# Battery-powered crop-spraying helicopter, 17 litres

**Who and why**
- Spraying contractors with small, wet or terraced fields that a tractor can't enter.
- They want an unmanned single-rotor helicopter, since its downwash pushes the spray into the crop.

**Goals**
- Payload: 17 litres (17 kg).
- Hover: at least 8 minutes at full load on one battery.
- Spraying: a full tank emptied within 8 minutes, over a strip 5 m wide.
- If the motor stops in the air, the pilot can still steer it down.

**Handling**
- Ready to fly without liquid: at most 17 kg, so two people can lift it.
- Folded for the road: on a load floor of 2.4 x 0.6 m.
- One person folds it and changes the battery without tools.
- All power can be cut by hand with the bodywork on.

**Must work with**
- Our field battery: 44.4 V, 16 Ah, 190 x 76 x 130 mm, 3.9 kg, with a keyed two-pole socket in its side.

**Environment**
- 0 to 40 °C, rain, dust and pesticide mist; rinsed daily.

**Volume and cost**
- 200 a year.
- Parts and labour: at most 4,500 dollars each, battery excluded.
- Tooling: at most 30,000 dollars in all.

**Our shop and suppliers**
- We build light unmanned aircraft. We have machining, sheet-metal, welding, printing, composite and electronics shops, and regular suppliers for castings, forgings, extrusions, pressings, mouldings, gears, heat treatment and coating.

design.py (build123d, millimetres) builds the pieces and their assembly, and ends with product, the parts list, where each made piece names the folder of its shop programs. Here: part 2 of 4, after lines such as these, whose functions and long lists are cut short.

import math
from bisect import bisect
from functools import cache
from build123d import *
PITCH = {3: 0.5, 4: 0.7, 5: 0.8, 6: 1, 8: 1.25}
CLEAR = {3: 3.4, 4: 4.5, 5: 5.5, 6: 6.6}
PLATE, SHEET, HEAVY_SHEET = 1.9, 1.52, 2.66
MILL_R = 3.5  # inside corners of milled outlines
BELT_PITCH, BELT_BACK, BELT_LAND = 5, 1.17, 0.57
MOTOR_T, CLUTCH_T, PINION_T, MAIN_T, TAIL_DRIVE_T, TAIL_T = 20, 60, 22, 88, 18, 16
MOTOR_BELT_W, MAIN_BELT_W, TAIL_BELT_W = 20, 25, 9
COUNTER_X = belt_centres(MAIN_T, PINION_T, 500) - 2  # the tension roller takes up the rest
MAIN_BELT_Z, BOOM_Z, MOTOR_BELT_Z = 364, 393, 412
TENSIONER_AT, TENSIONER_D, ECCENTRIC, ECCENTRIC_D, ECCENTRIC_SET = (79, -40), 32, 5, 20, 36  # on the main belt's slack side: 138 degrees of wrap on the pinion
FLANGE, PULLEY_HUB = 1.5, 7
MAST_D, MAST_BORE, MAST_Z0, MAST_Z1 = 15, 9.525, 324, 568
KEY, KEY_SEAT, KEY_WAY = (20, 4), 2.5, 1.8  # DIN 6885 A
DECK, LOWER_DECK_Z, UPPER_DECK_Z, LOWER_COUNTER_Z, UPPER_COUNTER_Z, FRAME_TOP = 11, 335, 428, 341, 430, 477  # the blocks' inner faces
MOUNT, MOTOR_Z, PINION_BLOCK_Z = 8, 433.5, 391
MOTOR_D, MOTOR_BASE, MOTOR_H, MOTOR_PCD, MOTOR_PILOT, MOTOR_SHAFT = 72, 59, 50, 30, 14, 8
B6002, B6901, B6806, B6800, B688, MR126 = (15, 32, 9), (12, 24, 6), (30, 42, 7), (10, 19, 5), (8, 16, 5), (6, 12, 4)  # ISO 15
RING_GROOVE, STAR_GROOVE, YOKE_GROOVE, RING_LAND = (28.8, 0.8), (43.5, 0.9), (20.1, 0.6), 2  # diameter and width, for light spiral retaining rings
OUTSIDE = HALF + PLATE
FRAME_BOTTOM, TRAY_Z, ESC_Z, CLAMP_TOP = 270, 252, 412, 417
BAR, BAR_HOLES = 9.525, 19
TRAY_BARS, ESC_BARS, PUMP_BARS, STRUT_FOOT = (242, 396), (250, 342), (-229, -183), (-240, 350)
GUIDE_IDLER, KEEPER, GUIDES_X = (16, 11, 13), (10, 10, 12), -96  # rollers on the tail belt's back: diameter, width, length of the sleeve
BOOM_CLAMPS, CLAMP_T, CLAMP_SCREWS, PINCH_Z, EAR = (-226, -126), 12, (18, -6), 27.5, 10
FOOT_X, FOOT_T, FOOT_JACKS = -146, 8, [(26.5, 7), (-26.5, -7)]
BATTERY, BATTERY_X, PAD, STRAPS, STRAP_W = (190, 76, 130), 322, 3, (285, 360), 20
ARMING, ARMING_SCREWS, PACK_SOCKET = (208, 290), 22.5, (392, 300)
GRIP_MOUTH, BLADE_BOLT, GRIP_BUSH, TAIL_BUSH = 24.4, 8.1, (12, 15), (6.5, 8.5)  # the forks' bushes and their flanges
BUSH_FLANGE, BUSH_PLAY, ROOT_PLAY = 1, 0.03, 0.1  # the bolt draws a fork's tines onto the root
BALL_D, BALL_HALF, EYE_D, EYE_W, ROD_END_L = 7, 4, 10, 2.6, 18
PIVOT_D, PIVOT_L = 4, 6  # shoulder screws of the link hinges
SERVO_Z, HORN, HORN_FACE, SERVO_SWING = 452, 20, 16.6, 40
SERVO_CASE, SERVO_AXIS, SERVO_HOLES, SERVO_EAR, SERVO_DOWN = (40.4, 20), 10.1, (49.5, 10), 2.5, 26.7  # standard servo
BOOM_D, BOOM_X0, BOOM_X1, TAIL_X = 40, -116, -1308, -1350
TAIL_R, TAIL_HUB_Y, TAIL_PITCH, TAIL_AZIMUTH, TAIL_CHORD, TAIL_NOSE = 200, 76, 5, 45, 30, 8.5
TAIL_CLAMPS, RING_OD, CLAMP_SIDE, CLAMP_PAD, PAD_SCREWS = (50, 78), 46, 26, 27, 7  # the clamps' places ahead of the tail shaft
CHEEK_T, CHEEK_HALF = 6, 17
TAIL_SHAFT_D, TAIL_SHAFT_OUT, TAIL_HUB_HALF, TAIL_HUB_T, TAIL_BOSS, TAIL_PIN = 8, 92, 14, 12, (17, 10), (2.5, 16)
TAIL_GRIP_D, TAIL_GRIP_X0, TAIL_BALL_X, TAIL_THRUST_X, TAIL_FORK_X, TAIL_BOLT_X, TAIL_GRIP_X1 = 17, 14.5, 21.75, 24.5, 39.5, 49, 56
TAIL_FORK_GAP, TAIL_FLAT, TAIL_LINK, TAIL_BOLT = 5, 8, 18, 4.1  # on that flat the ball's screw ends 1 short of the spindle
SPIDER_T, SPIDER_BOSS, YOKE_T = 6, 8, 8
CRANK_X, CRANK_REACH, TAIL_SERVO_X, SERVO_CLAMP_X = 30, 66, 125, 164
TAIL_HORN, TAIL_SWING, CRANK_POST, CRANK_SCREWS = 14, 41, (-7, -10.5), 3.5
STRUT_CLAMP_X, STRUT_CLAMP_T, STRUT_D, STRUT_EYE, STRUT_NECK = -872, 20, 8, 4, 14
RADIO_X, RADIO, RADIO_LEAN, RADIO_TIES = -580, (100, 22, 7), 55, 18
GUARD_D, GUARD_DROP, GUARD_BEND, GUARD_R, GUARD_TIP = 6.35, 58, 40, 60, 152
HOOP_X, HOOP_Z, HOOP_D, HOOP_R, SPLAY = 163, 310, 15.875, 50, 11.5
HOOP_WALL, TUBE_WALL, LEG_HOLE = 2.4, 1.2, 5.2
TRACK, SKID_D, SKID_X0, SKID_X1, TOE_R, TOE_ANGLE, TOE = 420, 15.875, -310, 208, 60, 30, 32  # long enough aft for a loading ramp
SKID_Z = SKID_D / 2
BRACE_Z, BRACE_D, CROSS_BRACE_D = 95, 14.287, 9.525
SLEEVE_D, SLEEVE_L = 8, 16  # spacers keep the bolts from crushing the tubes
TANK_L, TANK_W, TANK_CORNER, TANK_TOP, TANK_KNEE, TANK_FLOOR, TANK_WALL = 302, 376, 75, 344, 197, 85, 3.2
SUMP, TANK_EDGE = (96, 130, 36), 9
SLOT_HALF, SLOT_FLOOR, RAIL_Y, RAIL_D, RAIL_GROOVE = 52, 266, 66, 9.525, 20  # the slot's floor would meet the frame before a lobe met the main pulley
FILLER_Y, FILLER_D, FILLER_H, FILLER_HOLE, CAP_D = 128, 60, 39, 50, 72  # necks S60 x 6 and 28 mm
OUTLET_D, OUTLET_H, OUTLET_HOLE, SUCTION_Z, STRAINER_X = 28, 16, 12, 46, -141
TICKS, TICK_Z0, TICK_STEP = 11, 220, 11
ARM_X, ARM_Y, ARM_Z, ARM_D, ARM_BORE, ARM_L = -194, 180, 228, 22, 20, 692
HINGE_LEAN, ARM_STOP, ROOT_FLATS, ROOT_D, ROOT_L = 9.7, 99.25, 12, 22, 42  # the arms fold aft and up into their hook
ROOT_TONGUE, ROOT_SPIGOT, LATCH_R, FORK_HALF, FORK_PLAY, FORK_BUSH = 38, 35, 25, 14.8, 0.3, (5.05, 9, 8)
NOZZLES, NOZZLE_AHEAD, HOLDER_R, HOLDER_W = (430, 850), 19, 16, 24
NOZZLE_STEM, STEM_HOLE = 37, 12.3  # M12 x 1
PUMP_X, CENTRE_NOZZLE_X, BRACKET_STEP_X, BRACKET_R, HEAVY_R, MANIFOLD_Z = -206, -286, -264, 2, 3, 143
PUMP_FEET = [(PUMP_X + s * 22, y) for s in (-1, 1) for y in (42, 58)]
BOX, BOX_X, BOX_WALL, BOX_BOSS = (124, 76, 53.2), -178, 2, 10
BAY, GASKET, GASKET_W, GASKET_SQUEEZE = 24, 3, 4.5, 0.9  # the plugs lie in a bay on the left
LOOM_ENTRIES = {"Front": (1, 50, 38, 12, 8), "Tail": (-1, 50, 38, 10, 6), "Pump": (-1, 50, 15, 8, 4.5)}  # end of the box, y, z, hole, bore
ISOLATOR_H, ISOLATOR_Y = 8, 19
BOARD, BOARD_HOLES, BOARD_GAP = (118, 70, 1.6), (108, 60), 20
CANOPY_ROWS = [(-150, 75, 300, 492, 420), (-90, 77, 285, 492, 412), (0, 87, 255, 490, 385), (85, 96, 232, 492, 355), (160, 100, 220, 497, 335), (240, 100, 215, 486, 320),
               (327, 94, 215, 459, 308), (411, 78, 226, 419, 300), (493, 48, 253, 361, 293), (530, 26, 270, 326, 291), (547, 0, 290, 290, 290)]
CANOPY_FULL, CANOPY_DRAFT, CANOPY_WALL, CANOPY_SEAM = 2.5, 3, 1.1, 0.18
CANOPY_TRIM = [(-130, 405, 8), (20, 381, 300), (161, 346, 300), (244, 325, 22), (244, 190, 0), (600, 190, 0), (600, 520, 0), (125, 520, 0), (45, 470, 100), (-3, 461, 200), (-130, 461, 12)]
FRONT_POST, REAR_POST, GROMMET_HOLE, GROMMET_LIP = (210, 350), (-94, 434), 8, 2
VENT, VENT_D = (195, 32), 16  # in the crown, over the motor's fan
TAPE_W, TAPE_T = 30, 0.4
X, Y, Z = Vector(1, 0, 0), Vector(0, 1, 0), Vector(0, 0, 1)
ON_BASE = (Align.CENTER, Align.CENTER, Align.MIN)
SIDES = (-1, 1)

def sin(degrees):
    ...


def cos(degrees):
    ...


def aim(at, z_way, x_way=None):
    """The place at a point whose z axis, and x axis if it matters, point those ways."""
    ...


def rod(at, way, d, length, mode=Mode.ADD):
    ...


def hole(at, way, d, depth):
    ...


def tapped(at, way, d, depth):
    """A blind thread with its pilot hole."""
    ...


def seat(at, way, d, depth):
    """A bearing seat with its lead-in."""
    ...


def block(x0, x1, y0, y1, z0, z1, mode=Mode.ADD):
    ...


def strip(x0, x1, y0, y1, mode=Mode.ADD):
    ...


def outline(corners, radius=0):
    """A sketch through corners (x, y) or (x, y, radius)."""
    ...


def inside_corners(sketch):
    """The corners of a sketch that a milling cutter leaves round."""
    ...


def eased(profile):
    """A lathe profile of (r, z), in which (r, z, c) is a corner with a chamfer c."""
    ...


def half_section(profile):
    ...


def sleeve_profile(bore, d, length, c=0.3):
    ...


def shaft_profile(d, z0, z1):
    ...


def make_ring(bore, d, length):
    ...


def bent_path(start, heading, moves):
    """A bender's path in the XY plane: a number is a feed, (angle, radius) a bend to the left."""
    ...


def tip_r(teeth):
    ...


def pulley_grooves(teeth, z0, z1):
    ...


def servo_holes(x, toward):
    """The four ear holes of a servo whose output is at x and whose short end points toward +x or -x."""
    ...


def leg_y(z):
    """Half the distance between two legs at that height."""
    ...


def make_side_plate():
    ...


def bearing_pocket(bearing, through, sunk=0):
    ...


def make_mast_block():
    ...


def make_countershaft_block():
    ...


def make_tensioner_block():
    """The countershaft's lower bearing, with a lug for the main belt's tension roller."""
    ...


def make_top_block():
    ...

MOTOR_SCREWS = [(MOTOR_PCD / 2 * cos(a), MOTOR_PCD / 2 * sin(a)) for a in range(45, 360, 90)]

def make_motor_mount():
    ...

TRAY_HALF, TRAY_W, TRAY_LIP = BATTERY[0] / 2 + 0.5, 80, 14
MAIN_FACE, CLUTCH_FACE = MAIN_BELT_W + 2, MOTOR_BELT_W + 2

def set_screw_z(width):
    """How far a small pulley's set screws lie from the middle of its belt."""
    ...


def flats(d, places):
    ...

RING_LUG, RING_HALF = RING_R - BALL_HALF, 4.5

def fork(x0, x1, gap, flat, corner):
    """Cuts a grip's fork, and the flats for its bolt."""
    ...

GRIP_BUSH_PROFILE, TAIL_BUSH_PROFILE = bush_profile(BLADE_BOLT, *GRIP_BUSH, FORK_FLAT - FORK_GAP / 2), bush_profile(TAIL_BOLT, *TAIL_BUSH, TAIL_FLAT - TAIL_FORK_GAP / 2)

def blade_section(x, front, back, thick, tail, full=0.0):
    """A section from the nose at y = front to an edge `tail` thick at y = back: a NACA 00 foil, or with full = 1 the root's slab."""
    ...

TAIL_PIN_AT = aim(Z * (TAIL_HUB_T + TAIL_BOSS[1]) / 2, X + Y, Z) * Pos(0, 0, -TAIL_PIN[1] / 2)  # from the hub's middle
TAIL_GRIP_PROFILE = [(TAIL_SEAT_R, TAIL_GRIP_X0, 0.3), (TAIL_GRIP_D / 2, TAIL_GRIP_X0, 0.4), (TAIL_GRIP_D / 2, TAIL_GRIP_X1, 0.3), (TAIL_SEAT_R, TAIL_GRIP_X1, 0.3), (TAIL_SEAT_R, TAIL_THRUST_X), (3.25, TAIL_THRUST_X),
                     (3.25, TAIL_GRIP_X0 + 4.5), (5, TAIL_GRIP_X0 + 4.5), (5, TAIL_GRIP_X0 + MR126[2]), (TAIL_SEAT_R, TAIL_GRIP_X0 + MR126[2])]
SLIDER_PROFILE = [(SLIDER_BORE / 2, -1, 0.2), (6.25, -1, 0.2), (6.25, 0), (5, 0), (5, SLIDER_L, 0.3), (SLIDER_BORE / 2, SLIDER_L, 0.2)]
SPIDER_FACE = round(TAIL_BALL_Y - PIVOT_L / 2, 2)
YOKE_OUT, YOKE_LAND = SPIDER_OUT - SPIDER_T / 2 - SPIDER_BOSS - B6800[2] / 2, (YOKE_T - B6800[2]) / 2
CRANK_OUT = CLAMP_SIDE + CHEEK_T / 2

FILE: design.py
def make_tail_hub():
    with BuildPart() as hub:
        with BuildSketch():
            RectangleRounded(2 * TAIL_HUB_HALF, 2 * TAIL_HUB_HALF, 9)
        extrude(amount=TAIL_HUB_T / 2, both=True)
        rod((0, 0, TAIL_HUB_T / 2), Z, *TAIL_BOSS)
        seat((0, 0, -TAIL_HUB_T / 2), Z, TAIL_SHAFT_D + 0.02, TAIL_HUB_T + TAIL_BOSS[1])
        for way in (X, Y):
            hole(way * -TAIL_HUB_HALF, way, 5, 2 * TAIL_HUB_HALF)
        with Locations(TAIL_PIN_AT):
            Hole(TAIL_PIN[0] / 2)
    return hub.part


def make_tail_grip():
    with BuildPart() as grip:
        revolve(half_section(TAIL_GRIP_PROFILE))
        fork(TAIL_FORK_X, TAIL_GRIP_X1, TAIL_FORK_GAP, TAIL_FLAT, 1.5)
        block(-TAIL_GRIP_D, TAIL_GRIP_D, -TAIL_FLAT, -TAIL_GRIP_D, TAIL_GRIP_X0, TAIL_THRUST_X + 2, Mode.SUBTRACT)
        hole((-TAIL_GRIP_D, 0, TAIL_BOLT_X), X, TAIL_BUSH[0], 2 * TAIL_GRIP_D)
        hole((0, 0, TAIL_BALL_X), -Y, 3, TAIL_GRIP_D)
    return grip.part


def make_tail_bush():
    with BuildPart() as bush:
        revolve(half_section(TAIL_BUSH_PROFILE))
    return bush.part


TAIL_ROOT_T = TAIL_FORK_GAP - ROOT_PLAY
TAIL_BLADE_L = TAIL_R - TAIL_BOLT_X - 2
TAIL_BLADE_ROWS = [(12, -8, 8, TAIL_ROOT_T, 1, 1), (40, -TAIL_NOSE, TAIL_CHORD - TAIL_NOSE, 3.6, 0.9), (TAIL_BLADE_L - 15, -TAIL_NOSE, TAIL_CHORD - TAIL_NOSE, 2.6, 0.9),
                   (TAIL_BLADE_L, -4, TAIL_CHORD - TAIL_NOSE - 2, 2, 0.9)]


def make_tail_blade():
    with BuildPart() as blade:
        loft([blade_section(*row) for row in TAIL_BLADE_ROWS], ruled=True)
        with BuildSketch():
            Circle(8)
            strip(0, TAIL_BLADE_ROWS[0][0], -8, 8)
        extrude(amount=TAIL_ROOT_T / 2, both=True)
        hole((0, 0, -5), Z, TAIL_BOLT, 10)
    return blade.part


def make_slider():
    with BuildPart() as slider:
        revolve(half_section(SLIDER_PROFILE))
    return slider.part


def make_spider():
    with BuildPart() as spider:
        with BuildSketch() as plan:
            Circle(9.5)
            with PolarLocations(0, 4):
                strip(0, TAIL_BALL_X + 4, SPIDER_FACE - 6, SPIDER_FACE)
            fillet(inside_corners(plan), 1.7)
        extrude(amount=SPIDER_T / 2, both=True)
        rod((0, 0, -SPIDER_T / 2), -Z, 12.8, SPIDER_BOSS)
        seat((0, 0, -SPIDER_T / 2 - SPIDER_BOSS), Z, 9.97, SPIDER_BOSS + SPIDER_T)
        for a in range(0, 360, 90):
            hole(Vector(TAIL_BALL_X, SPIDER_FACE).rotate(Axis.Z, a), -Y.rotate(Axis.Z, a), 3, 6)
    return spider.part


def make_slider_yoke():
    """The forked bellcrank pushes it by a pin on each side of the shaft, and keeps it from turning."""
    with BuildPart() as yoke:
        extrude(outline([(12, -7), (12, 7), (5, CHEEK_HALF), (-5, CHEEK_HALF), (-12, 7), (-12, -7), (-5, -CHEEK_HALF), (5, -CHEEK_HALF)], 3), amount=-YOKE_T)
        bearing_pocket(B6800, YOKE_T, YOKE_LAND)
        hole(Z * -YOKE_LAND, Z, *YOKE_GROOVE)
        hole((0, -CHEEK_HALF, -YOKE_T / 2), Y, 3, 2 * CHEEK_HALF)
    return yoke.part


CRANK_T, CRANK_GAP = PIVOT_L - 0.2, 2 * CHEEK_HALF + 0.2
POST_SCREWS = [(CRANK_POST[0] + s * CRANK_SCREWS, CRANK_POST[1]) for s in SIDES]


def crank_arm(ahead):
    """The slotted arm that reaches the yoke, with these corners ahead of the pivot."""
    x, y = -CRANK_X, round(CRANK_OUT - YOKE_OUT, 2)
    with BuildSketch() as plan:
        add(outline([(x - 8, y - 4.5, 4), (x + 9, y - 4.5, 6), (2, y - 1, 5), *ahead, (x + 9, y + 4.5, 6.5), (x - 8, y + 4.5, 4)]))
        with Locations((x, y)):
            SlotCenterToCenter(6, PIVOT_D + 0.06, mode=Mode.SUBTRACT)
    extrude(plan.sketch, amount=-CRANK_T)
    hole((0, 0, 0), -Z, PIVOT_D + 0.03, PIVOT_L)


def make_bellcrank():
    with BuildPart() as crank:
        crank_arm([(5.5, 0, 8), (3.5, CRANK_REACH + 4, 3), (-3.5, CRANK_REACH + 4, 3), (-4.5, 3, MILL_R)])
        hole((0, CRANK_REACH, 0), -Z, 3, PIVOT_L)
        for at in POST_SCREWS:
            hole(at, -Z, 3.1, PIVOT_L)
    return crank.part


def make_crank_fork():
    """The bellcrank's upper arm, which a post ties to the lower one."""
    with BuildPart() as arm:
        crank_arm([(5.5, 4.5, 4), (-3, 4.5, 5)])
        with BuildSketch(Plane.XY.offset(-CRANK_T)):
            with Locations(CRANK_POST):
                SlotCenterToCenter(2 * CRANK_SCREWS, 7)
        extrude(amount=-CRANK_GAP)
        for at in POST_SCREWS:
            tapped((*at, -CRANK_T - CRANK_GAP), Z, 3, 8)
    return arm.part


TAIL_SERVO_Y = CRANK_REACH - CRANK_OUT + TAIL_HORN
SHELF_Z = HORN_FACE - CHEEK_HALF - PIVOT_L + 0.1  # underside of the servo's shelf, from the tube's middle
SHELF_X = (TAIL_SERVO_X - 23, TAIL_SERVO_X + 44)
SHELF_Y0 = CLAMP_SIDE + CHEEK_T
SHELF_W, SHELF_TOP = 34, 13


def make_servo_bracket():
    r, x0, x1 = BRACKET_R, *SHELF_X
    with BuildPart() as bracket:
        extrude(Plane.YZ.offset(x0) * outline([(0, SHELF_TOP, 0), (0, SHELF_Z, r + SHEET), (SHELF_W, SHELF_Z, 0), (SHELF_W, SHELF_Z + SHEET, 0), (SHEET, SHELF_Z + SHEET, r), (SHEET, SHELF_TOP, 0)]), amount=x1 - x0)
        block(TAIL_CLAMPS[0] - 6, x0, 0, SHEET, 1, SHELF_TOP)
        for x in (*TAIL_CLAMPS, SERVO_CLAMP_X):
            hole((x, 0, PAD_SCREWS), Y, CLEAR[3], SHEET)
        with BuildSketch(Plane.XY.offset(SHELF_Z)):
            with Locations((0, TAIL_SERVO_Y - SHELF_Y0)):
                with Locations((TAIL_SERVO_X + SERVO_AXIS, 0)):
                    RectangleRounded(SERVO_CASE[0] + 0.6, SERVO_CASE[1] + 0.6, 1)
                with Locations(*servo_holes(TAIL_SERVO_X, -1)):
                    Circle(CLEAR[3] / 2)
        extrude(amount=SHEET, mode=Mode.SUBTRACT)
    return bracket.part


STRUT_END_PROFILE = [(0, -5), (STRUT_D / 2, -5, 1), (STRUT_D / 2, STRUT_NECK), (2.95, STRUT_NECK), (2.95, STRUT_NECK + 14, 0.5), (0, STRUT_NECK + 14)]
GUARD_MOVES = [GUARD_DROP, (GUARD_BEND, GUARD_R), GUARD_TIP]
GUARD_THREAD = 12


def tongue(d, thick, z0, z1, bolt):
    """Flats on both sides of a round end, and its bolt hole along x."""
    for s in SIDES:
        block(s * thick / 2, s * d, -d, d, z0, z1, Mode.SUBTRACT)
    hole((-d, 0, 0), X, bolt, 2 * d)


def make_strut_end():
    with BuildPart() as end:
        revolve(half_section(STRUT_END_PROFILE))
        tongue(STRUT_D, STRUT_EYE, -5, 10, 3.2)
    return end.part


def bent_tube(start, heading, moves, d, wall=0):
    path = bent_path(start, heading, moves)
    with BuildPart() as tube:
        with BuildSketch(Plane(start, x_dir=Z, z_dir=heading)):
            Circle(d / 2)
            if wall:
                Circle(d / 2 - wall, mode=Mode.SUBTRACT)
        sweep(path=path)
    return tube.part


def make_tail_guard():
    with BuildPart() as guard:
        add(bent_tube((0, 0, 0), X, GUARD_MOVES, GUARD_D))
        with BuildSketch(Plane.YZ):
            Circle(GUARD_D)
            Circle(3, mode=Mode.SUBTRACT)
        extrude(amount=GUARD_THREAD, mode=Mode.SUBTRACT)
    return guard.part


# ======== Undercarriage
HOOP_TURN, COPE = 90 - SPLAY, 5  # a coped tube ends COPE short of the other tube's axis
HOOP_TANGENT = HOOP_R * math.tan(math.radians(HOOP_TURN / 2))
HOOP_LEG = (HOOP_Z - SKID_Z) / cos(SPLAY) - HOOP_TANGENT - COPE
HOOP_MOVES = [HOOP_LEG, (HOOP_TURN, HOOP_R), 2 * (leg_y(HOOP_Z) - HOOP_TANGENT), (HOOP_TURN, HOOP_R), HOOP_LEG]
HOOP_HEADING = Vector(-sin(SPLAY), cos(SPLAY), 0)
HOOP_START = Vector(TRACK / 2, SKID_Z, 0) + HOOP_HEADING * COPE
SKID_MOVES = [SKID_X1 - SKID_X0, (TOE_ANGLE, TOE_R), TOE]
BRACKET_BOLTS, BRACKET_BACK = (ARM_Z - 28, ARM_Z + 28), 17
SIDE_BRACE_HALF, CROSS_BRACE_HALF = HOOP_X - COPE, round(leg_y(BRACE_Z)) - COPE
RAIL_HALF, SLEEVE_HOLE = HOOP_X - SLEEVE_L / 2, SLEEVE_D + 0.1
RAIL_PROFILE = shaft_profile(RAIL_D, -RAIL_HALF, RAIL_HALF)


def make_front_hoop():
    with BuildPart() as hoop:
        add(bent_tube(HOOP_START, HOOP_HEADING, HOOP_MOVES, HOOP_D, HOOP_WALL))
        for s in SIDES:
            hole((s * TRACK / 2, SKID_Z, -HOOP_D), Z, SKID_D + 0.125, 2 * HOOP_D)
            hole((s * RAIL_Y, HOOP_Z, -HOOP_D), Z, SLEEVE_HOLE, 2 * HOOP_D)
    return hoop.part


def make_rear_hoop():
    with BuildPart() as hoop:
        add(make_front_hoop())
        for s in SIDES:
            for z in BRACKET_BOLTS:
                hole((s * leg_y(z), z, -HOOP_D), Z, LEG_HOLE, 2 * HOOP_D)
    return hoop.part


def make_skid():
    return bent_tube((SKID_X0, 0, 0), X, SKID_MOVES, SKID_D, TUBE_WALL)


def brace(d, half, span, lean):
    with BuildPart() as tube:
        with BuildSketch(Plane.YZ):
            Circle(d / 2)
            Circle(d / 2 - 1, mode=Mode.SUBTRACT)
        extrude(amount=half, both=True)
        for s in SIDES:
            way = Vector(-s * sin(lean), 0, cos(lean))
            hole(X * s * span - way * 20, way, HOOP_D + 0.125, 40)
    return tube.part


def make_side_brace():
    return brace(BRACE_D, SIDE_BRACE_HALF, HOOP_X, 0)


def make_cross_brace():
    return brace(CROSS_BRACE_D, CROSS_BRACE_HALF, leg_y(BRACE_Z), SPLAY)


def make_tank_rail():
    with BuildPart() as rail:
        revolve(half_section(RAIL_PROFILE))
        for s in SIDES:
            tapped((0, 0, s * RAIL_HALF), Z * -s, 5, 16)
    return rail.part


# ======== Spray gear
@cache
def tank_body(inset=0.0):
    """The saddle tank's outside, or with inset the room in it. Its lobes hang on the rails by two grooves."""
    groove_top = HOOP_Z + RAIL_GROOVE / 2 + inset
    groove_foot, wall, deep, top = groove_top - RAIL_GROOVE - 2 * inset, SLOT_HALF + inset, RAIL_Y + RAIL_GROOVE / 2 + inset, TANK_TOP - inset
    half = [(wall, SLOT_FLOOR - inset, 8 + inset), (wall, groove_foot, 11 - inset), (deep, groove_foot, 5 + inset), (deep, groove_top, 5 + inset),
            (wall, groove_top, 11 - inset), (wall, top, 11 - inset), (TANK_W, top, 0), (TANK_W, top + 30, 0)]
    plan = (TANK_L - 2 * inset, TANK_W - 2 * inset, TANK_CORNER - inset)
    with BuildPart() as body:
        with BuildSketch(Plane.XY.offset(TANK_FLOOR + inset)):
            RectangleRounded(SUMP[0] - 0.8 * inset, SUMP[1] - 0.8 * inset, SUMP[2] - 0.4 * inset)
        with BuildSketch(Plane.XY.offset(TANK_KNEE + 0.4 * inset)):
            RectangleRounded(*plan)
        loft(ruled=True)
        extrude(body.faces().sort_by(Axis.Z)[-1], amount=TANK_TOP - TANK_KNEE + 10)
        fillet([e for e in body.edges() if abs(e.center().Z - TANK_KNEE - 0.4 * inset) < 0.01], 40 - inset)
        fillet(body.faces().sort_by(Axis.Z)[0].edges(), 20 - inset)
        extrude(Plane.YZ * outline(half + [(-y, z, r) for y, z, r in half[::-1]]), amount=TANK_L, both=True, mode=Mode.SUBTRACT)
        rim = [e for e in body.edges() if (box := e.bounding_box()).min.Z > SLOT_FLOOR - 5 and not (box.size.X > TANK_L - 20 and box.size.Y < 1)]
        fillet(rim, TANK_EDGE - inset)
        if not inset:
            for s in SIDES:  # level ticks, engraved in the mould
                with Locations(*[(0, s * TANK_W / 2, TICK_Z0 + k * TICK_STEP) for k in range(TICKS)]):
                    Box(36, 1.4, 2.5)
    return body.part


def make_tank():
    with BuildPart() as tank:
        add(tank_body())
        add(tank_body(TANK_WALL), mode=Mode.SUBTRACT)
        for s in SIDES:
            hole((0, s * FILLER_Y, TANK_TOP), -Z, FILLER_HOLE, 5)
        hole((0, 0, TANK_FLOOR), Z, OUTLET_HOLE, 5)
    return tank.part


def make_left_arm_bracket():
    """Around the hinge's middle: a fork for the arm, and a saddle bolted behind the leg."""
    hinge = Plane((0, 0, 0), x_dir=(cos(HINGE_LEAN), 0, -sin(HINGE_LEAN)), z_dir=(sin(HINGE_LEAN), 0, cos(HINGE_LEAN)))
    leg = Plane((-HOOP_X - ARM_X, leg_y(ARM_Z) - ARM_Y, 0), x_dir=X, z_dir=(0, -sin(SPLAY), cos(SPLAY)))
    with BuildPart() as bracket:
        extrude(hinge * outline([(-13, -22, 5), (21, -22, 2), (21, 8, 5), (19, LATCH_R + 11, 3), (-13, LATCH_R + 11, 14)]), amount=FORK_HALF, both=True)
        extrude(leg * outline([(-BRACKET_BACK, -13, 4), (-0.5, -13, 1), (-0.5, 13, 1), (-BRACKET_BACK, 13, 4)]), amount=38, both=True)
        with BuildSketch(hinge):  # the arm's swing; the front wall is its stop
            Circle(16)
            add(outline([(ROOT_D / 2, 0), (ROOT_D / 2, 40), (-40, 40), (-40, -22), (0, -13)]))
        extrude(amount=(ROOT_FLATS + FORK_PLAY) / 2, both=True, mode=Mode.SUBTRACT)
        hole(leg.origin - leg.z_dir * 40, leg.z_dir, HOOP_D, 80)
        for y in (0, LATCH_R):  # the bushes of pivot bolt and latch pin
            hole(Y * y - hinge.z_dir * 20, hinge.z_dir, FORK_BUSH[1] + 0.2, 40)
        for z in BRACKET_BOLTS:
            hole((0, leg_y(z) - ARM_Y, z - ARM_Z), X, CLEAR[5], 30)
    return bracket.part


def make_right_arm_bracket():
    with BuildPart() as bracket:
        add(make_left_arm_bracket().mirror(Plane.XZ))
    return bracket.part


ARM_ROOT_PROFILE = [(0, -10), (ROOT_D / 2, -10, 2), (ROOT_D / 2, ROOT_L), (ARM_BORE / 2 - 0.08, ROOT_L), (ARM_BORE / 2 - 0.08, ROOT_L + ROOT_SPIGOT, 0.8), (0, ROOT_L + ROOT_SPIGOT)]


def make_arm_root():
    with BuildPart() as root:
        revolve(half_section(ARM_ROOT_PROFILE))
        tongue(ROOT_D, ROOT_FLATS, -10, ROOT_TONGUE, 5.1)
        hole((-ROOT_D, 0, LATCH_R), X, 5.1, 2 * ROOT_D)
    return root.part


HOLDER_SCREW_X, HOLDER_EAR = -17, 6


def make_nozzle_holder():
    with BuildPart() as holder:
        extrude(Plane.XZ * outline([(-14, -HOLDER_R, 12), (NOZZLE_AHEAD + 10, -HOLDER_R, 3), (NOZZLE_AHEAD + 10, HOLDER_R, 3), (-14, HOLDER_R, 12)]), amount=HOLDER_W / 2, both=True)
        fillet(holder.faces().filter_by(Axis.Y).edges(), 2)
        block(HOLDER_SCREW_X - 4.5, 0, -6, 6, -HOLDER_EAR, HOLDER_EAR)
        hole((0, -HOLDER_W, 0), Y, ARM_D, 2 * HOLDER_W)
        block(-30, 0, -HOLDER_W, HOLDER_W, -0.75, 0.75, Mode.SUBTRACT)
        hole((HOLDER_SCREW_X, 0, -HOLDER_EAR), Z, CLEAR[3], 2 * HOLDER_EAR)
        hole((NOZZLE_AHEAD, 0, -HOLDER_R), Z, STEM_HOLE, 2 * HOLDER_R)
    return holder.part


STAY_HALF, STAY_SCREWS = 9.5, [(y, -8.5) for y in (-8, 8)]


def make_line_stay():
    """Bolted round the cross brace, which lies along y, it holds the suction line's riser."""
    riser, half = STRAINER_X + HOOP_X, STAY_HALF
    with BuildPart() as stay:
        extrude(Plane.XZ * outline([(-half, -13, 1), (2, -13, 0), (2, -27, 4), (riser + 8, -27, 2), (riser + 8, -14, 2), (half, -14, 1), (half, 8, 7), (-half, 8, 7)]), amount=12, both=True)
        hole((0, -12, 0), Y, CROSS_BRACE_D, 24)
        block(-CROSS_BRACE_D / 2, CROSS_BRACE_D / 2, -12, 12, -27, 0, Mode.SUBTRACT)
        hole((riser, 0, 0), -Z, 8.2, 27)
        for y, z in STAY_SCREWS:
            hole((-half, y, z), X, CLEAR[3], 2 * half)
    return stay.part


BRACKET_DROP = FRAME_BOTTOM - HEAVY_SHEET - (ARM_Z - HOLDER_R)
BRACKET_PLAN, BRACKET_TAIL = (-238, -175, -27, 64), 12
BRACKET_HOLES = [*((x, s * BAR_HOLES) for x in PUMP_BARS for s in SIDES), *PUMP_FEET]


def make_pump_bracket():
    """The pump hangs under it; its stepped tail carries the middle nozzle."""
    t, r, step, end = HEAVY_SHEET, HEAVY_R, BRACKET_STEP_X, CENTRE_NOZZLE_X - 13
    with BuildPart() as bracket:
        block(*BRACKET_PLAN, 0, t)
        fillet(bracket.edges().filter_by(Axis.Z), 4)
        extrude(Plane.XZ * outline([(BRACKET_PLAN[0], 0, 0), (step, 0, r), (step, -BRACKET_DROP, r + t), (end, -BRACKET_DROP, 0), (end, t - BRACKET_DROP, 0),
                                    (step - t, t - BRACKET_DROP, r), (step - t, t, r + t), (BRACKET_PLAN[0], t, 0)]), amount=BRACKET_TAIL, both=True)
        for x, y in BRACKET_HOLES:
            hole((x, y, 0), Z, CLEAR[3], t)
        hole((CENTRE_NOZZLE_X, 0, -BRACKET_DROP), Z, STEM_HOLE, t)
    return bracket.part


# ======== Avionics
BOARD_SCREWS = [(i * BOARD_HOLES[0] / 2, j * BOARD_HOLES[1] / 2) for i in SIDES for j in SIDES]
ISOLATORS = [(x - BOX_X, s * ISOLATOR_Y) for x in BOOM_CLAMPS for s in SIDES]
BOARD_LEVELS = (BOX_BOSS, BOX_BOSS + BOARD[2] + BOARD_GAP)
BAY_SCREWS, BREATHER = [(s * 30, BOX[1] / 2 + BAY - 9) for s in SIDES], (0, BOX[1] / 2 + BAY / 2)
BOX_RIM = BOX[2] - GASKET + GASKET_SQUEEZE


def box_plan(grow=0.0, mode=Mode.ADD):
    with Locations((0, BAY / 2)):
        RectangleRounded(BOX[0] + 2 * grow, BOX[1] + BAY + 2 * grow, max(4 + grow, 1), mode=mode)


def make_avionics_box():
    with BuildPart() as box:
        with BuildSketch():
            box_plan()
        extrude(amount=BOX_RIM)
        with BuildSketch(Plane.XY.offset(BOX_WALL)):
            box_plan(-BOX_WALL)
        extrude(amount=BOX[2], mode=Mode.SUBTRACT)
        for x, y in BOARD_SCREWS:
            rod((x, y, BOX_WALL), Z, 8, BOX_BOSS - BOX_WALL)
            hole((x, y, BOX_BOSS), -Z, 4, 7)
        for x, y in BAY_SCREWS:
            rod((x, y, BOX[2]), -Z, 8, 9)
            block(x - 3, x + 3, y, y + 8, BOX[2] - 9, BOX_RIM - 1.5)
            hole((x, y, BOX[2]), -Z, 4, 7)
        for x, y in (*ISOLATORS, BREATHER):
            hole((x, y, 0), Z, CLEAR[3], BOX_WALL)
        for s, y, z, d, _ in LOOM_ENTRIES.values():
            hole((s * BOX[0] / 2, y, z), X * -s, d, BOX_WALL)
    return box.part


def make_avionics_lid():
    with BuildPart() as lid:
        with BuildSketch(Plane.XY.offset(BOX_WALL)):
            box_plan(1.7)
        extrude(amount=-BOX_WALL - 6)
        with BuildSketch():  # its skirt locates it and sheds water
            box_plan(0.3)
        extrude(amount=-6, mode=Mode.SUBTRACT)
        for at in BOARD_SCREWS + BAY_SCREWS:
            hole(at, Z, CLEAR[3], BOX_WALL)
    return lid.part


def make_lid_gasket():
    with BuildPart() as gasket:
        with BuildSketch():
            box_plan()
            box_plan(-GASKET_W, Mode.SUBTRACT)
        extrude(amount=GASKET)
    return gasket.part


def bare_board(pegs=()):
    with BuildPart() as board:
        with BuildSketch():
            RectangleRounded(*BOARD[:2], 2)
            with Locations(*BOARD_SCREWS):
                Circle(1.6, mode=Mode.SUBTRACT)
        extrude(amount=BOARD[2])
        for x in pegs:  # of the servos' latching sockets
            hole((x, BOARD[1] / 2 - 4.6), Z, 3, BOARD[2])
    return board.part


def make_power_board():
    return bare_board()


def make_flight_board():
    return bare_board([x for _, kind, x, _ in FLIGHT_SOCKETS.values() if kind == "Micro-Fit"])


NOSE = CANOPY_ROWS[-1][0]


def canopy_row(x):
    """Half width, bottom, top and widest line at x, on a smooth curve through the rows that closes round at the nose."""
    rows = CANOPY_ROWS[::-1]
    knots, s = [math.sqrt(NOSE - row[0]) for row in rows], math.sqrt(NOSE - x)
    k = min(bisect(knots, s) - 1, len(rows) - 2)
    h = knots[k + 1] - knots[k]
    t = (s - knots[k]) / h

    def slope(j, i):
        a, b = max(j - 1, 0), min(j + 1, len(rows) - 1)
        return h * (rows[b][i] - rows[a][i]) / (knots[b] - knots[a])
    return [(1 + 2 * t) * (1 - t) ** 2 * rows[k][i] + t * (1 - t) ** 2 * slope(k, i) + t * t * (3 - 2 * t) * rows[k + 1][i] + t * t * (t - 1) * slope(k + 1, i) for i in range(1, 5)]


def canopy_y(x, z):
    """Half width of the canopy's flank."""
    half, low, high, mid = canopy_row(x)
    return half * (1 - abs((z - mid) / (high - mid if z > mid else mid - low)) ** CANOPY_FULL) ** (1 / CANOPY_FULL)


def canopy_section(x, inset, past):
    """The left half's outline at x, inset along the surface's normal; it runs on `past` the seam."""
    half, low, high, mid = canopy_row(x)
    ahead = canopy_row(x + 0.05)
    lean = math.atan((half - ahead[0] + high - ahead[2] + ahead[1] - low) / 0.15)
    x, shrink = x - inset * math.sin(lean), inset * math.cos(lean)
    points, draft = [], math.tan(math.radians(CANOPY_DRAFT)) * (half - shrink)
    for a in range(-90, 91, 10):
        reach = (abs(cos(a)) ** CANOPY_FULL + abs(sin(a)) ** CANOPY_FULL) ** (-1 / CANOPY_FULL)
        tall = (high - mid if a > 0 else mid - low) - shrink
        points.append(Vector(x, (half - shrink) * reach * cos(a), mid + (tall - draft * reach * cos(a)) * reach * sin(a)))
    knots = [0]
    for k in range(18):  # the roof is longer than the chin
        knots.append(knots[-1] + (1.5 - 0.06 * (k - 9) if k > 8 else 1))
    points[0].Y = points[-1].Y = -past * min(1, half / 30)
    return Wire([Edge.make_spline(points, parameters=knots), Edge.make_line(points[-1], points[0])])


@cache
def canopy_body(inset=0.0, past=0.3):
    reach = math.sqrt(NOSE - CANOPY_ROWS[0][0])
    return Solid.make_loft([canopy_section(NOSE - (0.4 + (reach - 0.4) * k / 25) ** 2, inset, past) for k in range(26)])


def make_left_canopy():
    with BuildPart() as shell:
        extrude(Plane.XZ.offset(-CANOPY_SEAM / 2) * outline(CANOPY_TRIM), amount=-120)
        add(canopy_body(), mode=Mode.INTERSECT)
        add(canopy_body(CANOPY_WALL), mode=Mode.SUBTRACT)
        for x, z in (FRONT_POST, REAR_POST):
            hole((x, 0, z), Y, GROMMET_HOLE, 120)
        hole((*VENT, MOTOR_Z), Z, VENT_D, 100)
    return shell.part


def make_right_canopy():
    with BuildPart() as shell:
        add(make_left_canopy().mirror(Plane.XZ))
    return shell.part


def make_seam_strip():
    """It backs the seam from the crown round the nose to the chin, and half of it is bonded into each shell."""
    with BuildPart() as backing:
        extrude(Plane.XZ * outline(CANOPY_TRIM), amount=-TAPE_W / 2)
        add(canopy_body(CANOPY_WALL + 0.05), mode=Mode.INTERSECT)
        add(canopy_body(CANOPY_WALL + 0.05 + TAPE_T), mode=Mode.SUBTRACT)
        mirror(about=Plane.XZ)
    return backing.part


def post_length(at):
    return round(canopy_y(*at) - CANOPY_WALL - GROMMET_LIP - OUTSIDE, 1)


def post_profile(at):
    return shaft_profile(7.938, 0, post_length(at))


def canopy_post(at):
    with BuildPart() as post:
        revolve(half_section(post_profile(at)))
        tapped((0, 0, 0), Z, 3, 8)
        tapped((0, 0, post_length(at)), -Z, 3, 8)
    return post.part


def make_front_post():
    return canopy_post(FRONT_POST)


def make_rear_post():
    return canopy_post(REAR_POST)


# ======== Bought parts
SCREW_HEADS = {"ISO4762": {3: (5.5, 3, 2.5), 4: (7, 4, 3), 5: (8.5, 5, 4)}, "ISO7380": {3: (5.7, 1.65, 2), 4: (7.6, 2.2, 2.5), 5: (9.5, 2.75, 3), 8: (14, 4.4, 5)}}
LOCK_NUTS = {3: (5.5, 2.4, 4), 4: (7, 3.2, 5), 5: (8, 4.7, 6.2), 8: (13, 6.8, 9.2)}
DOG_SCREWS = {4: (12, 2.5, 2), 6: (8, 4, 1.5)}  # ISO 4028


def hexagon(z, flats_apart, height, mode=Mode.ADD):
    with BuildSketch(Plane.XY.offset(z)) as sketch:
        RegularPolygon(flats_apart / 2, 6, major_radius=False)
    extrude(sketch.sketch, amount=height, mode=mode)


def make_screw(standard, d, length):
    head, high, key = SCREW_HEADS[standard][d]
    crown = [(head / 2, high, 0.1 * d)] if standard == "ISO4762" else [(head / 2, 0.15 * high), (0.44 * head, 0.5 * high), (0.6 * key, high)]
    with BuildPart() as screw:
        revolve(half_section([(0, -length), (d / 2, -length, 0.12 * d), (d / 2, 0), (head / 2, 0), *crown, (0, high)]))
        hexagon(high, key, -0.6 * high, Mode.SUBTRACT)
    return screw.part


def make_shoulder_screw(d, shoulder, thread, length, head, high):
    with BuildPart() as screw:
        revolve(half_section([(0, -shoulder - length), (thread / 2, -shoulder - length, 0.4), (thread / 2, -shoulder), (d / 2, -shoulder), (d / 2, 0), (head / 2, 0), (head / 2, high, 0.3), (0, high)]))
        hexagon(high, d / 2, -2, Mode.SUBTRACT)
    return screw.part


def make_hexagon_bolt(d, length, flats_apart, high):
    with BuildPart() as bolt:
        revolve(half_section([(0, -length), (d / 2, -length, 0.1 * d), (d / 2, 0), (0, 0)]))
        hexagon(0, flats_apart, high)
    return bolt.part


def make_dog_screw(d, length, dog_d, dog_l):
    """Its dog stands below z = 0."""
    with BuildPart() as screw:
        revolve(half_section([(0, -dog_l), (dog_d / 2, -dog_l, 0.3), (dog_d / 2, 0), (d / 2, 0, 0.3), (d / 2, length - dog_l), (0, length - dog_l)]))
        hexagon(length - dog_l, d / 2, -d / 2, Mode.SUBTRACT)
    return screw.part


def make_dowel(d, length):
    with BuildPart() as pin:
        revolve(half_section([(0, 0), (d / 2, 0, 0.1 * d), (d / 2, length, 0.1 * d), (0, length)]))
    return pin.part


def make_spring_pin(d, length):
    with BuildPart() as pin:
        revolve(half_section(sleeve_profile(0.6 * d, d, length, 0.2)))
        block(-0.15, 0.15, 0, d, 0, length, Mode.SUBTRACT)
    return pin.part


def make_set_screw(d, length):
    with BuildPart() as screw:
        revolve(half_section([(0, -length), (d / 2, -length, 0.15 * d), (d / 2, 0), (0, 0)]))
        hexagon(0, d / 2, -d / 2, Mode.SUBTRACT)
    return screw.part


def make_stud(length):
    with BuildPart() as stud:
        rod((0, 0, 0), -Z, 3, length)
    return stud.part


def make_nut(d, flats_apart, high, collar=0):
    with BuildPart() as nut:
        hexagon(0, flats_apart, high)
        if collar:
            rod((0, 0, high), Z, 0.9 * flats_apart, collar - high)
        hole((0, 0, 0), Z, d, 20)
    return nut.part


def make_key():
    with BuildPart() as key:
        with BuildSketch():
            SlotOverall(*KEY)
        extrude(amount=KEY[1])
        chamfer(key.faces().filter_by(Axis.Z).edges(), 0.2)
    return key.part


LATCH_GRIP, LATCH_L, LATCH_FREE, LATCH_EYE, LATCH_RING_R = 30, 36, 28, 7.3, 10.25


def make_latch_pin():
    with BuildPart() as pin:
        revolve(half_section([(0, -LATCH_L), (2.5, -LATCH_L, 0.75), (2.5, 0), (4, 0, 0.3), (4, 2, 0.3), (2.5, 2), (2.5, 10, 0.5), (0, 10)]))
        for s in SIDES:
            block(s * 1.5, s * 5, -5, 5, 2, 10, Mode.SUBTRACT)
        hole((-5, 0, LATCH_EYE), X, 2.4, 10)
        with Locations((1.55, 0, -LATCH_GRIP - 1)):  # its sprung ball stands out 0.45, and is drawn pressed in
            Sphere(1)
    return pin.part


def make_latch_ring():
    with BuildPart() as ring:
        with Locations((0, LATCH_RING_R, LATCH_EYE)):
            Torus(LATCH_RING_R, 0.75)
    return ring.part


FUSE, FUSE_DROP = (30, 12, 11), 9.5


def make_fuse_holder():
    """It hangs from the hole in its tab."""
    with BuildPart() as holder:
        with Locations((0, FUSE_DROP)):
            Box(*FUSE, align=ON_BASE)
        fillet(holder.edges().filter_by(Axis.Z), 2)
        block(-5, 5, -4, FUSE_DROP, 0, 2)
        hole((0, 0, 0), Z, CLEAR[3], 2)
    return holder.part


def make_thumb_screw():
    with BuildPart() as screw:
        revolve(half_section([(0, -10), (1.5, -10, 0.3), (1.5, 0), (6, 0, 0.3), (6, 2.5, 0.3), (0, 2.5)]))
    return screw.part


def make_standoff():
    with BuildPart() as standoff:
        hexagon(0, 5.5, BOARD_GAP)
        rod((0, 0, 0), -Z, 3, 6)
        hole((0, 0, BOARD_GAP), -Z, 3, 8)
    return standoff.part


def make_inner_ring(bore, d, width):
    return make_ring(bore, bore + 0.32 * (d - bore), width)


def make_outer_ring(bore, d, width):
    return make_ring(bore + 0.36 * (d - bore), d, width)

def make_thrust_seat(bore, d, width):
    """Housing washer and ball cage; its bore clears the shaft."""
    return make_ring(bore + 0.4, d, 0.7 * width)


def make_thrust_washer(bore, d, width):
    return make_ring(bore, d - 0.2, 0.3 * width)


def make_swash_ball():
    with BuildPart() as ball:
        Sphere(11)
        Box(30, 30, 12, mode=Mode.INTERSECT)
        hole((0, 0, -6), Z, MAST_D + 0.06, 12)  # E10
    return ball.part


def make_swash_race():
    with BuildPart() as race:
        Cylinder(13, 2 * RING_HALF)
        Sphere(11.03, mode=Mode.SUBTRACT)
    return race.part


def make_link_ball():
    """Its bore lies along z."""
    with BuildPart() as ball:
        Sphere(BALL_D / 2)
        Cylinder(2.1, 2 * BALL_HALF)
        Cylinder(1.52, 2 * BALL_HALF, mode=Mode.SUBTRACT)
    return ball.part


def make_rod_end():
    """The eye's axis is z, the shank points along x."""
    with BuildPart() as end:
        Cylinder(EYE_D / 2, EYE_W)
        block(0, 8, -2.2, 2.2, -EYE_W / 2, EYE_W / 2)
        rod((7, 0, 0), X, 5.2, ROD_END_L - 7)
        hole((ROD_END_L, 0, 0), -X, 3, 10)
        Sphere(BALL_D / 2 + 0.03, mode=Mode.SUBTRACT)
    return end.part


def make_pin_link(length, pin_way):
    """A ball eye at one end, a bushed pin eye at the other."""
    with BuildPart() as link:
        Cylinder(EYE_D / 2, EYE_W)
        block(0, length, -2, 2, -EYE_W / 2, EYE_W / 2)
        rod(X * length - pin_way * (PIVOT_L / 2 - 0.1), pin_way, 7, PIVOT_L - 0.2)
        hole(X * length - pin_way * PIVOT_L, pin_way, PIVOT_D + 0.04, 2 * PIVOT_L)
        Sphere(BALL_D / 2 + 0.03, mode=Mode.SUBTRACT)
    return link.part


def make_servo_case():
    with BuildPart() as case:
        with BuildSketch(Plane.XY.offset(-SERVO_DOWN)):
            with Locations((-SERVO_AXIS, 0)):
                RectangleRounded(*SERVO_CASE, 1.2)
        extrude(amount=SERVO_DOWN + 10)
        with BuildSketch():
            with Locations((-SERVO_AXIS, 0)):
                RectangleRounded(55.5, SERVO_CASE[1], 1.6)
            with Locations(*servo_holes(0, 1)):
                Circle(1.6, mode=Mode.SUBTRACT)
        extrude(amount=SERVO_EAR)
        rod((0, 0, 10), Z, 13, 1.6)
        hole((0, 0, 11.6), -Z, 6, 6)
    return case.part


def make_servo_output(horn):
    """Splined shaft with its clamped aluminium horn, which points along x."""
    with BuildPart() as output:
        extrude(Pos(0, 0, HORN_FACE) * outline([(-5.5, -6, 5), (horn + 4, -3.5, 3), (horn + 4, 3.5, 3), (-5.5, 6, 5)]), amount=-4)
        rod((0, 0, 5.7), Z, 5.9, HORN_FACE - 5.7)
        hole((horn, 0, HORN_FACE), -Z, 3, 4)
    return output.part


def make_motor_stator():
    with BuildPart() as stator:
        revolve(half_section([(4.05, -2), (MOTOR_PILOT / 2 - 0.01, -2, 0.3), (MOTOR_PILOT / 2 - 0.01, 0), (MOTOR_BASE / 2, 0, 1), (MOTOR_BASE / 2, 10), (9, 10), (9, 12),
                              (MOTOR_D / 2 - 5, 12), (MOTOR_D / 2 - 5, MOTOR_H - 9), (4.05, MOTOR_H - 9)]))
        with Locations((0, 0, 30)):
            with PolarLocations(25, 24):
                Box(14, 1.5, 36, mode=Mode.SUBTRACT)
        for at in MOTOR_SCREWS:
            hole(at, Z, 4, 8)
    return stator.part


def make_motor_bell():
    r, end = MOTOR_D / 2, PINION_BLOCK_Z - B688[2] - 1 - MOTOR_Z
    with BuildPart() as bell:
        revolve(half_section([(0, end), (MOTOR_SHAFT / 2, end, 0.5), (MOTOR_SHAFT / 2, MOTOR_H - 8), (r - 4.6, MOTOR_H - 8), (r - 4.6, 11), (r, 11), (r, MOTOR_H, 7), (0, MOTOR_H)]))
        with Locations((0, 0, MOTOR_H - 4)):  # the fan's vanes stand between these slanted slots
            with PolarLocations(21, 10):
                Box(14, 5, 18, rotation=(35, 0, 0), mode=Mode.SUBTRACT)
        flats(MOTOR_SHAFT, [MOTOR_BELT_Z - set_screw_z(MOTOR_BELT_W) - MOTOR_Z])
    return bell.part


def pulley_hub_r(bore):
    return bore / 2 + 5


def make_small_pulley(teeth, width, bore, keyed):
    """Flanged HTD 5M pulley, centred on its belt, hub downward."""
    half, r, hub = width / 2 + 1, tip_r(teeth), pulley_hub_r(bore)
    low = -half - FLANGE
    with BuildPart() as pulley:
        revolve(half_section([(0, low - PULLEY_HUB), (hub, low - PULLEY_HUB), (hub, low), (r + 2.5, low), (r + 2.5, -half), (r, -half), (r, half), (r + 2.5, half), (r + 2.5, -low), (0, -low)]))
        Hole(bore / 2 + 0.015)
        pulley_grooves(teeth, -half, half)
        for way in (X, Y):
            hole((0, 0, -set_screw_z(width)), way, 4, hub)
        if keyed:
            block(-bore / 2 - KEY_WAY, 0, -KEY[1] / 2, KEY[1] / 2, low - PULLEY_HUB, -low, Mode.SUBTRACT)
    return pulley.part


def belt_loop(wheels, offset):
    """The area inside a belt's line, offset from its pitch line. wheels: (centre, pitch radius) anticlockwise; a roller on the belt's back has a negative radius."""
    wheels, spans = [(Vector(at), r + offset) for at, r in wheels], []
    with BuildSketch() as loop:
        with BuildLine():
            for (p, a), (q, b) in zip(wheels, wheels[1:] + wheels[:1]):
                out = (q - p).normalized().rotate(Axis.Z, -math.degrees(math.acos((a - b) / (q - p).length)))
                spans.append(Line(p + out * a, q + out * b))
            for span, following in zip(spans, spans[1:] + spans[:1]):
                TangentArc(span @ 1, following @ 0, tangent=span % 1)
        make_face()
    return loop.sketch


def make_belt(wheels, width):
    with BuildPart() as belt:  # the corded back without its teeth
        extrude(belt_loop(wheels, BELT_BACK) - belt_loop(wheels, -BELT_LAND), amount=width / 2, both=True)
    return belt.part


TENSIONER_FOOT = MAIN_BELT_Z - MAIN_FACE / 2 - LOWER_COUNTER_Z
TENSIONER_H, TENSIONER_AXIS = TENSIONER_FOOT + MAIN_FACE + 0.5, Vector(TENSIONER_AT) + X.rotate(Axis.Z, ECCENTRIC_SET) * ECCENTRIC


def make_eccentric():
    """A spanner on its foot turns it about the bolt that clamps it."""
    with BuildPart() as hub:
        hexagon(0, 13, TENSIONER_FOOT - 0.5)
        rod((ECCENTRIC, 0, TENSIONER_H), -Z, ECCENTRIC_D, MAIN_FACE + 1)
        hole((0, 0, 0), Z, 6.2, TENSIONER_H)
    return hub.part


def make_tail_tube():
    """Three holes take the dogs of the screws that pin it."""
    with BuildPart() as tube:
        add(make_ring(BOOM_D - 4, BOOM_D, BOOM_X0 - BOOM_X1))
        hole((-BOOM_D, 0, FOOT_X - BOOM_X1), X, DOG_SCREWS[4][1] + 0.1, 2 * BOOM_D)
        hole((0, 0, TAIL_X + TAIL_CLAMPS[1] - BOOM_X1), Y, DOG_SCREWS[6][1] + 0.1, BOOM_D)
    return tube.part


def make_tail_belt():
    """From the countershaft aft between the guide rollers, with a quarter twist inside the tube."""
    span, thick, guides = COUNTER_X - TAIL_X, BELT_BACK + BELT_LAND, COUNTER_X - GUIDES_X
    waist = BAR_HOLES - GUIDE_IDLER[0] / 2 - thick
    turns = [(0, 0), *((0.03 + 0.92 * k / 6, -15 * k) for k in range(7)), (1, -90)]
    stations = [(0, tip_r(TAIL_DRIVE_T), 0), *((guides + share * (span - guides), waist + share * (tip_r(TAIL_T) - waist), twist) for share, twist in turns)]
    with BuildPart() as belt:
        for s in SIDES:
            for run, inside, twist in stations:
                with BuildSketch(Plane(X * -run, x_dir=Y.rotate(Axis.X, twist), z_dir=X)):
                    with Locations((s * (inside + thick / 2), 0)):
                        Rectangle(thick, TAIL_BELT_W)
            loft(ruled=True)
        for plane, teeth in ((Plane.XY, TAIL_DRIVE_T), (Plane(X * -span, x_dir=-X, z_dir=Y), TAIL_T)):
            with BuildSketch(plane):
                Circle(tip_r(teeth) + thick)
                Circle(tip_r(teeth), mode=Mode.SUBTRACT)
                strip(0, -20, -20, 20, Mode.SUBTRACT)
            extrude(amount=TAIL_BELT_W / 2, both=True)
    return belt.part


ESC, ESC_X = (80, 54, 30), sum(ESC_BARS) / 2
POLE_Y, PHASE_PITCH, PLUG, PLUG_IN, POLE_D, ARMING_H = 8, 11, (22, 36, 18), 10, 8, 22


def make_speed_controller():
    with BuildPart() as unit:
        Box(*ESC, align=ON_BASE)
        fillet(unit.edges().filter_by(Axis.X), 3)
        with Locations((0, 0, ESC[2])):
            with GridLocations(0, 5, 1, 9):
                Box(ESC[0], 3, 8, mode=Mode.SUBTRACT)
        with BuildSketch():
            RectangleRounded(ESC[0] + 20, 46, 4)
            with GridLocations(ESC_BARS[1] - ESC_BARS[0], 2 * BAR_HOLES, 2, 2):
                Circle(1.7, mode=Mode.SUBTRACT)
        extrude(amount=2)
    return unit.part


def keyed_nose(z, play, mode):
    """A two-pole plug's nose below z, or its socket; the cut corners let it in one way only."""
    x, y = PLUG[0] / 2 - 4 + play, PLUG[1] / 2 - 3 + play
    extrude(Pos(0, 0, z) * outline(eased([(-x, -y), (x, -y), (x, y, 3), (-x, y, 3)])), amount=-PLUG_IN / 2, mode=mode)
    for s in SIDES:  # the sprung pins press in their tubes
        rod((0, s * POLE_Y, z), -Z, POLE_D - 0.4 * play, PLUG_IN, mode)


def make_battery():
    with BuildPart() as socket:
        keyed_nose(0, 0.1, Mode.ADD)
    with BuildPart() as pack:
        Box(*BATTERY, align=ON_BASE)
        fillet(pack.edges().filter_by(Axis.X), 5)
        add(aim((PACK_SOCKET[0] - BATTERY_X, -BATTERY[1] / 2, PACK_SOCKET[1] - TRAY_Z - SHEET - PAD), -Y) * socket.part, mode=Mode.SUBTRACT)
    return pack.part


def make_power_plug(looped):
    """Looped, it bridges its two poles, and the loop is its handle."""
    with BuildPart() as plug:
        Box(*PLUG[:2], PLUG[2] / (1 + looped), align=ON_BASE)
        fillet(plug.edges().filter_by(Axis.Z), 4)
        keyed_nose(0, 0, Mode.ADD)
        if looped:
            with BuildSketch(Plane.XY.offset(PLUG[2] / 2)):
                with Locations((0, 12)):
                    Circle(3.6)
            revolve(axis=Axis((0, 0, PLUG[2] / 2), X), revolution_arc=180)
    return plug.part


def make_arming_socket():
    with BuildPart() as socket:
        Box(*PLUG[:2], ARMING_H, align=ON_BASE)
        fillet(socket.edges().filter_by(Axis.Z), 4)
        with BuildSketch():
            SlotCenterToCenter(2 * ARMING_SCREWS, 9, rotation=90)
            with GridLocations(0, 2 * ARMING_SCREWS, 1, 2):
                Circle(CLEAR[3] / 2, mode=Mode.SUBTRACT)
        extrude(amount=2.5)
        keyed_nose(ARMING_H, 0.1, Mode.SUBTRACT)
    return socket.part


def make_battery_strap():
    top, half = SHEET + PAD + BATTERY[2], BATTERY[1] / 2
    loop = lambda t: outline([(-TRAY_W / 2 - t, -t, t), (TRAY_W / 2 + t, -t, t), (half + t + 0.05, top + t, 5 + t), (-half - t - 0.05, top + t, 5 + t)])
    with BuildPart() as strap:
        extrude(Plane.YZ * (loop(1.5) - loop(0)), amount=STRAP_W / 2, both=True)
    return strap.part


def make_grommet(hole_d, bore, panel):
    lip, r = GROMMET_LIP, hole_d / 2
    with BuildPart() as grommet:
        revolve(half_section([(bore / 2, -lip), (r + 1.2, -lip, 0.8), (r + 1.2, 0), (r, 0), (r, panel), (r + 2, panel), (r + 2, panel + lip, 0.8), (bore / 2, panel + lip)]))
    return grommet.part


def make_isolator():
    with BuildPart() as mount:
        rod((0, 0, 0), Z, 8, ISOLATOR_H)
        rod((0, 0, 0), -Z, 3, 6)
        hole((0, 0, ISOLATOR_H), -Z, 3, 4.5)
    return mount.part


def make_antenna():
    with BuildPart() as antenna:
        revolve(half_section([(0, -6.5), (3, -6.5, 0.5), (3, 0), (21, 0, 1), (21, 9, 2), (0, 9)]))
    return antenna.part


def make_radio():
    with BuildPart() as radio:
        extrude(Plane.YZ * outline([(-RADIO[1] / 2, 15, 0), (RADIO[1] / 2, 15, 0), (RADIO[1] / 2, 18 + RADIO[2], 3), (-RADIO[1] / 2, 18 + RADIO[2], 3)]), amount=RADIO[0] / 2, both=True)
        hole((-RADIO[0], 0, 0), X, BOOM_D, 2 * RADIO[0])
    return radio.part


def make_radio_tie():
    def loop(t):
        with BuildSketch() as sketch:
            Circle(BOOM_D / 2 + t)
            side = [((BOOM_D / 2 + t) * cos(34), (BOOM_D / 2 + t) * sin(34), 0), (RADIO[1] / 2 + t, 20 + t / 2, 0), (RADIO[1] / 2 + t, 18 + RADIO[2] + t, 3 + t)]
            add(outline(side + [(-y, z, r) for y, z, r in side[::-1]]))
        return sketch.sketch
    with BuildPart() as tie:
        extrude(Plane.YZ * (loop(1.2) - loop(0)), amount=2.4, both=True)
    return tie.part


def make_tank_neck(d, bore, high):
    with BuildPart() as neck:
        revolve(half_section([(bore / 2, 0), (d / 2 + 5, 0), (d / 2 + 5, 2.5, 1), (d / 2, 2.5), (d / 2, high, 0.8), (bore / 2, high)]))
    return neck.part


def make_screw_cap(neck, d, high):
    """Its gasket lies on z = 0."""
    with BuildPart() as cap:
        revolve(half_section([(neck / 2, 3 - high), (d / 2, 3 - high), (d / 2, 3, 1.5), (0, 3), (0, 0), (neck / 2, 0)]))
        with PolarLocations(d / 2, 24):
            Cylinder(1, 2 * high, mode=Mode.SUBTRACT)
    return cap.part


def make_filler_cap():
    with BuildPart() as cap:
        add(make_screw_cap(FILLER_D, CAP_D, 32))
        hole((0, 0, 0), Z, 1.5, 3)  # vent
    return cap.part


PORT, PORT_DEPTH = 20, 12  # a push-in port's mouth from the fitting's middle, and how far the tube goes in
OUTLET_DROP, TAP_D = TANK_FLOOR - OUTLET_H - SUCTION_Z, 13


def push_ports(at, ways, tube=8):
    for way in ways:
        rod(at, way, tube + 7, PORT)
    for way in ways:
        hole(at, way, tube - 2, PORT)
        hole(Vector(at) + way * PORT, -way, tube - 0.08, PORT_DEPTH)  # the collet's bite


def make_outlet_cap():
    with BuildPart() as cap:
        add(make_screw_cap(OUTLET_D, OUTLET_D + 6, 15).mirror(Plane.XY))
        rod((0, 0, -3), -Z, 19, OUTLET_DROP + 7)
        push_ports((0, 0, -OUTLET_DROP), [-X])
        hole((0, 0, 0), -Z, 9, OUTLET_DROP)
        hole((0, 0, 8 - OUTLET_DROP), -Z, TAP_D, 20)
    return cap.part


def make_tap_plug():
    """Its lever lies in line with the open port."""
    with BuildPart() as plug:
        rod((0, 0, 8), -Z, TAP_D - 0.06, 18.2)
        extrude(Pos(0, 0, -10.2) * outline([(-8, -8, 6), (-8, 8, 6), (22, 3, 2), (22, -3, 2)]), amount=-5)
        hole((0, 0, 8), -Z, 7, 11.5)
        hole((0, 0, 0), -X, 6, TAP_D)
    return plug.part


def make_elbow():
    with BuildPart() as elbow:
        Box(16, 16, 16)
        fillet(elbow.edges(), 3)
        push_ports((0, 0, 0), [X, Z])
    return elbow.part


def make_strainer():
    with BuildPart() as strainer:
        Cylinder(11, 22)
        push_ports((0, 0, 0), [Z, -Z])
    return strainer.part


MANIFOLD_OUTLETS = [(0, s * Y) for s in SIDES] + [(-15, s * Y) for s in SIDES] + [(0, -X)]


def make_manifold():
    with BuildPart() as manifold:
        block(-9, 9, -9, 9, -25, 9)
        fillet(manifold.edges(), 1)
        push_ports((0, 0, 4), [Z])
        for z, way in MANIFOLD_OUTLETS:
            push_ports(Z * z + way * 2, [way], 6)
        hole((0, 0, -19), Z, 6.5, 24)
    return manifold.part


PUMP_H, PUMP_INLET_Y = 52, 20


def make_pump():
    """Its feet lie on z = 0; head and ports hang below, the motor points along y."""
    with BuildPart() as pump:
        block(-25, 25, -14, 34, 4 - PUMP_H, -4)
        fillet(pump.edges().filter_by(Axis.Y), 10)
        rod((0, 34, -PUMP_H / 2), Y, 36, 62)
        block(-12, 12, 37, 63, -12, 0)
        block(-27, 27, 37, 63, -3, 0)
        for x, y in PUMP_FEET:
            hole((x - PUMP_X, y, 0), -Z, CLEAR[3], 3)
        for y in (0, PUMP_INLET_Y):
            push_ports((0, y, PORT - PUMP_H - 6), [-Z])
        hole((0, -3, PORT - PUMP_H - 6), Y, 7, PUMP_INLET_Y + 6)
    return pump.part


def make_nozzle_body():
    """Its stem, M12 x 1 with a push-in mouth, stands on z = 0; the anti-drip valve's cap points along x."""
    with BuildPart() as body:
        revolve(half_section([(0, -44), (8, -44), (8, -34), (11, -34), (11, -8), (9, -6), (9, 0), (6, 0), (6, NOZZLE_STEM), (0, NOZZLE_STEM)]))
        rod((0, 0, -21), X, 19, 12)
        rod((12, 0, -21), X, 26, 13)
        hole((0, 0, -44), Z, 4, 44 + NOZZLE_STEM)
        hole((0, 0, NOZZLE_STEM), -Z, 6.2, PORT_DEPTH)
    return body.part


def make_nozzle_tip():
    with BuildPart() as tip:
        revolve(Plane.XZ * outline([(0.6, -64), (4, -64, 1.5), (4, -60), (13, -60, 8), (13, -37, 4), (8, -37), (8, -44), (2, -44), (2, -60), (0.6, -62)]))
        for s in SIDES:
            block(-1.5, 1.5, s * 12, s * 16, -52, -41)
        block(-0.5, 0.5, -5, 5, -64, -62.5, Mode.SUBTRACT)
    return tip.part


def make_level_sensor():
    with BuildPart() as sensor:
        block(-16, 7, -7, 7, -9, 9)
        fillet(sensor.edges().filter_by(Axis.Z), 3)
        hole((0, 0, -9), Z, 8, 18)
        block(0, 7, -3, 3, -9, 9, Mode.SUBTRACT)
    return sensor.part


def make_tube_plug(d, bore):
    with BuildPart() as plug:
        revolve(half_section([(bore / 2 - 1.5, -10), (bore / 2, -10, 0.6), (bore / 2, 0), (d / 2, 0), (d / 2, 3, 1.5), (0, 3), (0, 0), (bore / 2 - 1.5, 0)]))
    return plug.part


# ======== Parts list
AL6061, AL7075, AL5052, SHAFT_STEEL = "aluminium 6061-T6", "aluminium 7075-T6", "aluminium 5052-H32", "stainless steel 420"
RED, BLACK, SILVER, GEAR_WHITE = "#8e1c1c anodised", "black anodised", "aluminium", "#e4e8e8 paint"
PIECES, SHAPES = {}, {}


def thread(male, d, start, end, pitch=None):
    return {"male": male, "d": d, "pitch": pitch or PITCH[d], "from": list(start), "to": list(end)}


def made(name, make, material, finish, **more):
    PIECES[name], SHAPES[name] = {"folder": name.lower().replace(" ", "_"), "material": material, "finish": finish, **more}, (make,)


def bought(name, shape, sold_as, material=None, finish=None, grams=None, **more):
    PIECES[name], SHAPES[name] = {"bought": sold_as, **{word: value for word, value in (("material", material), ("finish", finish), ("grams", grams)) if value}, **more}, shape


made("Side plate", make_side_plate, AL7075, SILVER)
made("Mast block", make_mast_block, AL6061, RED)
made("Countershaft block", make_countershaft_block, AL6061, RED)
made("Tensioner block", make_tensioner_block, AL6061, RED)
made("Top block", make_top_block, AL6061, RED)
made("Motor mount", make_motor_mount, AL6061, RED)
